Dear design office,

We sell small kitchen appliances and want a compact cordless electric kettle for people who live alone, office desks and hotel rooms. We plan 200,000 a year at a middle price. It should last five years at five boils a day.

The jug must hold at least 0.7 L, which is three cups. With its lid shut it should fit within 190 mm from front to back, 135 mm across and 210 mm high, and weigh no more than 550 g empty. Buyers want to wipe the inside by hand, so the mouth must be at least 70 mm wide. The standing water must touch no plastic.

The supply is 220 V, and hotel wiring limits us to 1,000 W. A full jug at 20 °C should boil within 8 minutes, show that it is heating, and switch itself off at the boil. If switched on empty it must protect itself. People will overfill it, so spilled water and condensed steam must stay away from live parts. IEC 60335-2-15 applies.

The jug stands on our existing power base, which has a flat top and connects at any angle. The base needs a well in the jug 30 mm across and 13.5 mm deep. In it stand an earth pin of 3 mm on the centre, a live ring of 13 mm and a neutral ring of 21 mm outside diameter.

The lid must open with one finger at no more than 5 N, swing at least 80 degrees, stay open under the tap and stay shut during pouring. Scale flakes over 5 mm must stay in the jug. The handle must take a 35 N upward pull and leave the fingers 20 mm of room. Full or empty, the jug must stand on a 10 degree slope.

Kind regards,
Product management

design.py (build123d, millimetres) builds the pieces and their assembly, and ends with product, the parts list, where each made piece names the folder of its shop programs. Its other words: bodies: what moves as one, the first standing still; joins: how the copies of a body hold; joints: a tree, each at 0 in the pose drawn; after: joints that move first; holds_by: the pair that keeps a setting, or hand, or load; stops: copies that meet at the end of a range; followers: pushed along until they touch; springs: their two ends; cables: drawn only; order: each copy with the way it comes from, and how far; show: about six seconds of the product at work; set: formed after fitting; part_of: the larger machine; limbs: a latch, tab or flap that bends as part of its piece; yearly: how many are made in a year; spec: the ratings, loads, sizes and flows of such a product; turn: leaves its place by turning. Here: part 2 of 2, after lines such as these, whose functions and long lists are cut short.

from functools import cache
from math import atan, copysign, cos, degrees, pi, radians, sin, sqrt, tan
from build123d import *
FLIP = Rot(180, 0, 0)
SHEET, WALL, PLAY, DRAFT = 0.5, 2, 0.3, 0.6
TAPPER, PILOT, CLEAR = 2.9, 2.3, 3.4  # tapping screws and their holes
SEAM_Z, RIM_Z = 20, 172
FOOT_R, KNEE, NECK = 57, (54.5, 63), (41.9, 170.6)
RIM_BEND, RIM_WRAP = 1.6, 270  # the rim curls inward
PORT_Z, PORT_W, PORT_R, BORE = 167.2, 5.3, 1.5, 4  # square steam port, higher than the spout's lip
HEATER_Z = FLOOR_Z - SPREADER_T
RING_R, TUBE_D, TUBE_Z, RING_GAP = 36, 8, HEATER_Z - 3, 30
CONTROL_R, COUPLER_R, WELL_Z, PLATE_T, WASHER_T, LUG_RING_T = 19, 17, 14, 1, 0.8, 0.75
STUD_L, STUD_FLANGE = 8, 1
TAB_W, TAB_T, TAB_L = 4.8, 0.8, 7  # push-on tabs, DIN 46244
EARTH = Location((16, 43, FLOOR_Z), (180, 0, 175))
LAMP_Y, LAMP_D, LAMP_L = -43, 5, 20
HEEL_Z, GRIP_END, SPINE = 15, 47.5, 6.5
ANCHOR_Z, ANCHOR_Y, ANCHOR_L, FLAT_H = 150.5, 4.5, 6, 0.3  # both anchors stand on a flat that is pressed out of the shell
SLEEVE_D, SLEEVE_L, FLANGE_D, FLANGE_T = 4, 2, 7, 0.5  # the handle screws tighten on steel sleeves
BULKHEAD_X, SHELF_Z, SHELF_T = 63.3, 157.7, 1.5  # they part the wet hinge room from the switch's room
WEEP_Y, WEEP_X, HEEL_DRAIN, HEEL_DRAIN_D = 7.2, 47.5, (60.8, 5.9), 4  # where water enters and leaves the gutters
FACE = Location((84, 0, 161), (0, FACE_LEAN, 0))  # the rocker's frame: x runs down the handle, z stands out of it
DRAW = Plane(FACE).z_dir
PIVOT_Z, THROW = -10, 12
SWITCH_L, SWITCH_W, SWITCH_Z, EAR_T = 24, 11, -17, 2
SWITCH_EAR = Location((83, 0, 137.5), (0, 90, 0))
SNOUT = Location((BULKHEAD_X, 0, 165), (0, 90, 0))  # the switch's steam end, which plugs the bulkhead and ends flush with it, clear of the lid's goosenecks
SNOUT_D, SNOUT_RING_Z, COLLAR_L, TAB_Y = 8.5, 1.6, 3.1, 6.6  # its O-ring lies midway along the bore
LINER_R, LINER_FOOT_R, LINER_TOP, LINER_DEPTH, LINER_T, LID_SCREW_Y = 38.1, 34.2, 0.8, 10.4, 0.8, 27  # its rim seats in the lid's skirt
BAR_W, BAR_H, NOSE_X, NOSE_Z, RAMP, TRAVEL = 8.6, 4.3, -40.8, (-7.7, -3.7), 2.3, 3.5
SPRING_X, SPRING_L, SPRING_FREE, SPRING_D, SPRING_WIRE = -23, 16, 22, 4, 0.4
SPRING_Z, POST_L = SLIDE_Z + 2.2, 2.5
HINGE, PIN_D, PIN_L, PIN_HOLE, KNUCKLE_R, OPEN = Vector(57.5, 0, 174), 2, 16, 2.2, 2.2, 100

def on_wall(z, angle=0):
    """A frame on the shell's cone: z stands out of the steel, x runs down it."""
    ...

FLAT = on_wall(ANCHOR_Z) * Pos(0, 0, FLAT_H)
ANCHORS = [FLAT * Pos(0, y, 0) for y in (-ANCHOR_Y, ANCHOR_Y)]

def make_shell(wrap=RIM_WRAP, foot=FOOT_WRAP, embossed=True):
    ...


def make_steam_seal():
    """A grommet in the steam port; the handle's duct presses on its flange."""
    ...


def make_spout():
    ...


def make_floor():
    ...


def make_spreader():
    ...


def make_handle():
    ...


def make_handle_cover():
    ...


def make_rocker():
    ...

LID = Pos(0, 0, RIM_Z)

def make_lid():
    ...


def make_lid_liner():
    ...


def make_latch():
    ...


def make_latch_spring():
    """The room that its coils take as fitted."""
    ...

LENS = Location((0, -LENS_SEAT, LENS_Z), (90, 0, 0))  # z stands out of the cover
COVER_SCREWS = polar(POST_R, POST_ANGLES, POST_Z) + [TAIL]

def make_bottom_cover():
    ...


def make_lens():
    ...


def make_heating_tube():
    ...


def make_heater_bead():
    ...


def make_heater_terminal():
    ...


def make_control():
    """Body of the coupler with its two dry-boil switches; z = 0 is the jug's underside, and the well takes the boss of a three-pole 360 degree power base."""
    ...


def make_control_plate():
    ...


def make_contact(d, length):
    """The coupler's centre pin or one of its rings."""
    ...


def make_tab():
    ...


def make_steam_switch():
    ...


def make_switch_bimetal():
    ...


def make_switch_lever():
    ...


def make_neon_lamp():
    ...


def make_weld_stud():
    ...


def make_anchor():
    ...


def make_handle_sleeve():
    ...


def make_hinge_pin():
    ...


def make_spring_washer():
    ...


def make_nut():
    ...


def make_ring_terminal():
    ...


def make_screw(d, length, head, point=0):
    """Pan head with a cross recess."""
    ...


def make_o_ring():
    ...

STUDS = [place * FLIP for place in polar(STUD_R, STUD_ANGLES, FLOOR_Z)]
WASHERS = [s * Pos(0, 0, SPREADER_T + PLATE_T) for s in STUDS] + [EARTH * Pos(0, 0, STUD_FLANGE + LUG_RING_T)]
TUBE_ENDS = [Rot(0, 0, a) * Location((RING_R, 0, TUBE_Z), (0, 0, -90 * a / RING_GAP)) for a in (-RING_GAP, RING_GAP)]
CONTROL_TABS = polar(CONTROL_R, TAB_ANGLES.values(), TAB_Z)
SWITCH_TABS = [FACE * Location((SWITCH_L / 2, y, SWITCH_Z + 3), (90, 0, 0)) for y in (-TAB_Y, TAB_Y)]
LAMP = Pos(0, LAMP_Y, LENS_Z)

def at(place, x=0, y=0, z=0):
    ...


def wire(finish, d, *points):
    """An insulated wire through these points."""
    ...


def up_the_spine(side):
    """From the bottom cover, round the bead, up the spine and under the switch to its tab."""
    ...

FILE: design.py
if __name__ == "__main__":
    stud, washer, nut, tab, anchor = make_weld_stud(), make_spring_washer(), make_nut(), make_tab(), make_anchor()
    bead, terminal = make_heater_bead(), make_heater_terminal()
    tapper, screw = make_screw(TAPPER, 9.5, 5.5, 2.3), make_screw(3, 6, 5.6)
    sleeve = make_handle_sleeve()
    assembly = Compound(children=[
        Location() * make_shell(),  # Shell-1
        Location() * make_spout(),  # Spout-1
        Pos(0, 0, SEAM_Z) * make_floor(),  # Floor-1
        Pos(0, 0, HEATER_Z) * make_spreader(),  # Heat spreader-1
        Pos(0, 0, TUBE_Z) * make_heating_tube(),  # Heating tube-1
        *[place * bead for place in TUBE_ENDS],  # Heater bead
        *[place * terminal for place in TUBE_ENDS],  # Heater terminal
        *[place * stud for place in STUDS],  # Control stud
        EARTH * stud,  # Earth stud-1
        EARTH * Pos(0, 0, STUD_FLANGE) * make_ring_terminal(),  # Earth ring terminal-1
        *[place * washer for place in WASHERS],  # Spring washer
        *[place * Pos(0, 0, WASHER_T) * nut for place in WASHERS],  # Nut
        Location() * make_control(),  # Control-1
        Pos(0, 0, HEATER_Z) * make_control_plate(),  # Control plate-1
        *[place * tab for place in CONTROL_TABS],  # Control tab
        Pos(0, 0, WELL_Z) * make_contact(3, 11),  # Coupler earth pin-1
        Pos(0, 0, WELL_Z) * make_contact(13, 9),  # Coupler live ring-1
        Pos(0, 0, WELL_Z) * make_contact(21, 9),  # Coupler neutral ring-1
        *[place * anchor for place in ANCHORS],  # Anchor
        Location() * make_handle(),  # Handle-1
        on_wall(PORT_Z) * make_steam_seal(),  # Steam seal-1
        *[place * Pos(0, 0, ANCHOR_L) * sleeve for place in ANCHORS],  # Handle sleeve
        *[place * Pos(0, 0, ANCHOR_L + SLEEVE_L + FLANGE_T) * screw for place in ANCHORS],  # Handle screw
        FACE * make_steam_switch(),  # Steam switch-1
        SNOUT * FLIP * make_switch_bimetal(),  # Switch bimetal-1
        SNOUT * Pos(0, 0, SNOUT_RING_Z) * make_o_ring(),  # Switch seal-1
        *[place * tab for place in SWITCH_TABS],  # Switch tab
        FACE * make_switch_lever(),  # Switch lever-1
        SWITCH_EAR * Pos(0, 0, EAR_T) * tapper,  # Switch screw-1
        FACE * make_rocker(),  # Rocker-1
        Location() * make_handle_cover(),  # Handle cover-1
        LID * make_lid(),  # Lid-1
        Location(HINGE, (90, 0, 0)) * Pos(0, 0, -PIN_L / 2) * make_hinge_pin(),  # Hinge pin-1
        LID * make_latch(),  # Latch-1
        LID * Location((SPRING_X, 0, SPRING_Z), (0, 90, 0)) * make_latch_spring(),  # Latch spring-1
        LID * make_lid_liner(),  # Lid liner-1
        *[LID * Pos(0, y, -LINER_DEPTH) * FLIP * tapper for y in (-LID_SCREW_Y, LID_SCREW_Y)],  # Lid screw
        Location() * make_bottom_cover(),  # Bottom cover-1
        LENS * make_lens(),  # Lens-1
        LAMP * make_neon_lamp(),  # Neon lamp-1
        *[place * Pos(0, 0, -WALL) * FLIP * tapper for place in COVER_SCREWS],  # Cover screw
    ])

STEEL = {"material": "stainless steel 304", "finish": "stainless steel"}
BLACK = {"material": "PP V0", "finish": "black plastic"}
HEATER = {"bought": "tubular heating element 220 V 800 W, aluminium sheath, open ring 72 x 8, for brazing"}
CONTROL = {"bought": "kettle control 250 V 10 A: 360 degree three-pole coupler inlet with two bimetal dry-boil cut-outs, 140 C, one in each pole, and a one-shot thermal fuse"}
SWITCH = {"bought": "kettle steam switch 250 V 10 A, bimetal thermostat 85 C on a closed snout, over-centre lever with bowed spring"}
BRASS = {"material": "brass", "finish": "brass"}
STUD = {"bought": "weld stud M3 x 8, ISO 13918 PT, stainless A2", **STEEL, "threads": [{"male": True, "d": 3, "pitch": 0.5, "from": [0, 0, STUD_FLANGE], "to": [0, 0, STUD_L]}]}
BELOW, OUT = [0, 0, -1], [1, 0, 0]
ELEMENT = [at(end, 6, 0, -TAB_L) for end in TUBE_ENDS]
NECKS = [("near gooseneck", -9.3, -3.3, -1), ("far gooseneck", 3.3, 9.3, 1)]
LIVE, NEUTRAL, GROUND = (at(place, TAB_L - 1) for place in CONTROL_TABS)


def copies(name, count):
    return [f"{name}-{k + 1}" for k in range(count)]


product = {
    "name": "Cordless electric kettle, 0.8 L",
    "yearly": 200000,
    "part_of": "cordless kettle set: the jug takes its mains supply from a separate 360 degree power base",
    "pieces": {
        "Shell": {"folder": "shell", **STEEL, "set": True},
        "Spout": {"folder": "spout", **STEEL},
        "Floor": {"folder": "floor", **STEEL, "set": True},
        "Heat spreader": {"folder": "spreader", "material": "aluminium 1050-H14", "finish": "aluminium"},
        "Handle": {"folder": "handle", **BLACK},
        "Handle cover": {"folder": "handle_cover", **BLACK},
        "Rocker": {"folder": "rocker", "material": "PP V0", "finish": "gloss black plastic"},
        "Lid": {"folder": "lid", "material": "PP", "finish": "black plastic"},
        "Latch": {"folder": "latch", "material": "acetal (POM)", "finish": "black plastic"},  # a hot-water copolymer grade
        "Latch spring": {"folder": "latch_spring", **STEEL},
        "Lid liner": {"folder": "lid_liner", **STEEL},
        "Bottom cover": {"folder": "bottom_cover", **BLACK},
        "Lens": {"folder": "lens", "material": "PC V0", "finish": "#a81418 plastic"},
        "Steam seal": {"folder": "steam_seal", "material": "silicone", "finish": "white silicone"},
        "Heating tube": {**HEATER, "material": "aluminium", "finish": "aluminium", "grams": 24},
        "Heater bead": {**HEATER, "material": "ceramic", "finish": "white"},
        "Heater terminal": {**HEATER, "material": "steel, nickel-plated", "finish": "steel"},
        "Control": {**CONTROL, "material": "PA6-GF30 V0", "finish": "black plastic", "grams": 22},
        "Control plate": {**CONTROL, "material": "zinc steel", "finish": "zinc steel"},  # thermal paste lies between it and the spreader
        "Control tab": {**CONTROL, **BRASS},
        "Coupler earth pin": {**CONTROL, **BRASS},
        "Coupler live ring": {**CONTROL, **BRASS},
        "Coupler neutral ring": {**CONTROL, **BRASS},
        "Steam switch": {**SWITCH, "material": "PA6-GF30 V0", "finish": "dark grey plastic", "grams": 5},
        "Switch bimetal": {**SWITCH, **STEEL},
        "Switch tab": {**SWITCH, **BRASS},
        "Switch lever": {**SWITCH, "material": "PA6-GF30 V0", "finish": "white plastic"},
        "Neon lamp": {"bought": "neon indicator lamp 220 V 0.2 W with 200 kilohm resistor, sleeved, two leads", "material": "glass", "finish": "clear", "grams": 1},
        "Control stud": STUD,
        "Earth stud": STUD,
        "Earth ring terminal": {"bought": "crimp ring terminal M3, bare, 0.5-1.5 mm2", "material": "copper, tinned", "finish": "tin"},
        "Spring washer": {"bought": "spring lock washer M3, DIN 127 B, 3.1 x 6.2 x 0.8, stainless A2", **STEEL},
        "Nut": {"bought": "ISO4032 M3", **STEEL},
        "Anchor": {"bought": "tapped weld stud M3, 5 x 6, flange 6.5, type IT, stainless A2", **STEEL, "threads": [{"male": False, "d": 3, "pitch": 0.5, "from": [0, 0, ANCHOR_L], "to": [0, 0, ANCHOR_L - 4]}]},
        "Switch seal": {"bought": "O-ring 6 x 1.5, silicone VMQ, 50 Shore A", "material": "silicone", "finish": "white silicone"},
        "Handle sleeve": {"bought": "flanged compression limiter M3, 3.2 x 4 x 2, flange 7 x 0.5, stainless A2", **STEEL},
        "Hinge pin": {"bought": "ISO2338 2x16", **STEEL},
        "Handle screw": {"bought": "ISO7045 M3x6", **STEEL},  # with a thread-locking patch
        "Switch screw": {"bought": "TAPPING 2.9x9.5", **STEEL},
        "Lid screw": {"bought": "TAPPING 2.9x9.5", **STEEL},
        "Cover screw": {"bought": "TAPPING 2.9x9.5"},
    },
    "bodies": {"jug": [], "lid": ["Lid-1", "Lid liner-1", "Latch spring-1", *copies("Lid screw", 2)], "latch": ["Latch-1"], "rocker": ["Rocker-1", "Switch lever-1"]},
    "joins": [
        ["Spout-1", "Shell-1", "weld"],  # laser, round the flange
        ["Floor-1", "Shell-1", "crimp"],  # both flanges rolled up together
        ["Floor-1", "Shell-1", "weld"],  # laser, from below, along the top of the skirt's lap: no water stands in the seam
        ["Heat spreader-1", "Floor-1", "braze"],  # aluminium-silicon filler with flux
        ["Heating tube-1", "Heat spreader-1", "braze"],
        *[[c, "Floor-1", "weld"] for c in (*copies("Control stud", 3), "Earth stud-1")],  # capacitor discharge
        *[[c, "Shell-1", "weld"] for c in copies("Anchor", 2)],
        ["Steam seal-1", "Shell-1", "snap"],
        ["Handle cover-1", "Handle-1", "snap"],
        ["Rocker-1", "Switch lever-1", "snap"],
        ["Lens-1", "Bottom cover-1", "snap"],
        ["Neon lamp-1", "Bottom cover-1", "snap"],
    ],
    "joints": [
        {"name": "lid", "type": "hinge", "on": "jug", "moves": "lid", "at": HINGE, "axis": [0, 1, 0], "range": [0, OPEN], "after": {"latch": TRAVEL}, "holds_by": ["Latch-1", "Shell-1"]},  # shut; open, it stands past centre and its ridges hold it
        {"name": "latch", "type": "slide", "on": "lid", "moves": "latch", "at": at(LID, SPRING_X, 0, SPRING_Z), "axis": OUT, "range": [0, TRAVEL]},
        {"name": "switch", "type": "hinge", "on": "jug", "moves": "rocker", "at": at(FACE, z=PIVOT_Z), "axis": [0, -1, 0], "range": [0, THROW], "holds_by": ["Switch lever-1", "Steam switch-1"]},  # its own over-centre spring; at the boil the bimetal throws it back
    ],
    "stops": [
        {"joint": "lid", "at": 0, "between": ["Lid-1", "Shell-1"]},
        {"joint": "lid", "at": OPEN, "between": ["near gooseneck", "Handle-1"]},
        *[{"joint": "latch", "at": end, "between": ["Latch-1", "Lid-1"]} for end in (0, TRAVEL)],
        *[{"joint": "switch", "at": end, "between": ["Switch lever-1", "Steam switch-1"]} for end in (0, THROW)],
    ],
    "limbs": [{"name": name, "of": "Lid-1", "box": [[41.5, y0, -15], [BULKHEAD_X, y1, 4.3]], "at": [44, way * 7.2, RIM_Z + 4.3], "axis": [way, 0, 0], "range": [0, 1.2]} for name, y0, y1, way in NECKS],
    "followers": [{"joint": name, "between": [name, "Handle-1"], "toward": -1} for name, *_ in NECKS],  # the goosenecks spread as their ridges pass the stop
    "springs": [{"copy": "Latch spring-1", "from": ["latch", at(LID, SPRING_X, 0, SPRING_Z)], "to": ["lid", at(LID, SPRING_X + SPRING_L, 0, SPRING_Z)]}],
    "cables": [  # silicone wire, 0.5 mm2 (lamp leads 0.2), threaded through the handle's window before it goes on; each tab carries a sleeved push-on receptacle
        wire("brown rubber", 2, LIVE, (27, -22, 15.5), (38, -19, 15.5), (39.5, -6, 17), *up_the_spine(-1)),  # live, to the switch
        wire("white rubber", 2, ELEMENT[1], (36, 12.5, 14), (39, 6, 16), *up_the_spine(1)),  # switched live, to the element
        wire("blue rubber", 2, NEUTRAL, (24.5, 20, 13.5), (28, 14, 10), (32.5, 3, 9.5), (33.5, -9, 11), ELEMENT[0]),  # neutral
        wire("green rubber", 2, GROUND, (0, 30, 15), (-4, 39, 16), (-2, 44, 24), (2, 44.2, 27.3), at(EARTH, 8, 0, STUD_FLANGE + 1.65)),  # earth
        wire("white rubber", 1.2, at(LAMP, LAMP_L / 2, 1, 1), (16, -40, 13.8), (31, -26, 11), (35.5, -14.5, 13), ELEMENT[0]),  # the lamp lies across the element
        wire("white rubber", 1.2, at(LAMP, LAMP_L / 2, -1, 1), (17, -42.5, 13.8), (36, -25, 10), (37, 0, 10), (34.5, 11, 12), ELEMENT[1]),
    ],

    "order": [
        {"group": "heating plate", "steps": [
            {"put": ["Floor-1"]},
            {"put": [*copies("Control stud", 3), "Earth stud-1"], "from": BELOW, "travel": 20},  # welded on clean steel; they locate the spreader
            {"put": ["Heat spreader-1"], "from": BELOW, "travel": 20},
            {"put": ["Heating tube-1"], "from": BELOW, "travel": 20},
            {"put": [*copies("Heater bead", 2), *copies("Heater terminal", 2)], "from": BELOW, "travel": 20}]},  # part of the bought element: its ends are sealed after brazing
        {"put": ["Shell-1"]},
        {"put": ["Spout-1"], "from": [-1, 0, 0], "travel": 30},
        {"put": copies("Anchor", 2), "from": OUT, "travel": 25},
        {"put": ["@heating plate"], "from": BELOW, "travel": 25},
        {"put": ["Control-1", "Control plate-1", *copies("Control tab", 3), "Coupler earth pin-1", "Coupler live ring-1", "Coupler neutral ring-1"], "from": BELOW, "travel": 30},
        {"put": ["Earth ring terminal-1"], "from": BELOW, "travel": 30},
        {"put": copies("Spring washer", 4), "from": BELOW, "travel": 30},
        {"put": copies("Nut", 4), "from": BELOW, "travel": 30},
        {"put": ["Steam seal-1"], "from": OUT, "travel": 15},
        {"put": ["Handle-1"], "from": OUT, "travel": 40},
        *[{"put": copies(name, 2), "from": Plane(FLAT).z_dir, "travel": 45} for name in ("Handle sleeve", "Handle screw")],  # then silicone paste fills the window round the wires
        {"group": "switch", "steps": [
            {"put": ["Steam switch-1", "Switch lever-1", "Switch bimetal-1", *copies("Switch tab", 2)]},
            {"put": ["Switch seal-1"], "from": [-1, 0, 0], "travel": 10}]},
        {"put": ["@switch"], "from": OUT, "travel": 45},
        {"put": ["Switch screw-1"], "from": OUT, "travel": 40},
        {"put": ["Rocker-1"], "from": DRAW, "travel": 30},
        {"group": "lid", "steps": [
            {"put": ["Lid-1"]},
            {"put": ["Latch-1"], "from": BELOW, "travel": 30},
            {"put": ["Latch spring-1"], "from": BELOW, "travel": 20},
            {"put": ["Lid liner-1"], "from": BELOW, "travel": 20},
            {"put": copies("Lid screw", 2), "from": BELOW, "travel": 20}]},
        {"put": ["@lid"], "turn": {"at": [RIM_BEND - NECK[0], 0, RIM_Z - RIM_BEND], "axis": [0, -1, 0], "angle": 12}, "path": [[2.4, 0, 0.7], [0, 0, 60]]},  # nose under the rim first
        {"put": ["Hinge pin-1"], "from": [0, 1, 0], "travel": 25},  # the cover shuts it in
        {"put": ["Handle cover-1"], "from": DRAW, "travel": 40},
        {"group": "bottom", "steps": [
            {"put": ["Bottom cover-1"]},
            {"put": ["Lens-1"], "from": [0, -1, 0], "travel": 15},
            {"put": ["Neon lamp-1"], "from": [0, 0, 1], "travel": 20}]},
        {"put": ["@bottom"], "from": BELOW, "travel": 30},
        {"put": copies("Cover screw", 4), "from": BELOW, "travel": 25},
    ],
    "show": [
        {"move": {"latch": TRAVEL}, "seconds": 0.5},
        {"move": {"lid": OPEN}, "seconds": 1.2},
        {"move": {"lid": 0}, "seconds": 1.2},
        {"move": {"latch": 0}, "seconds": 0.3},
        {"move": {"switch": THROW}, "seconds": 0.4},
        {"light": True, "seconds": 1.8},
        {"move": {"switch": 0}, "seconds": 0.2},
        {"light": False, "seconds": 0.4},
    ],
    "spec": {
        "volts": 220, "watts": 800, "size": [168, 118, 185], "hot": {"Heating tube-1": 150},
        "loads": [{"on": "Handle-1", "newtons": 40, "way": [0, 0, 1], "at": [88, 0, 115]},
                  {"joint": "lid", "newtons": 10}, {"joint": "latch", "newtons": 30}, {"joint": "switch", "newtons": 30}],
        "flows": [{"of": "water", "bar": 0, "in": [0, 0, 100], "out": [-47.5, 0, 140], "bore": 4},
                  {"of": "steam", "bar": 0, "in": [30, 0, 150], "out": at(SNOUT, z=-2), "bore": 3},
                  {"of": "water", "bar": 0, "in": [52, 3, SHELF_Z + 2], "out": [*HEEL_DRAIN, HEEL_Z + 1], "bore": 2}],
    },
}
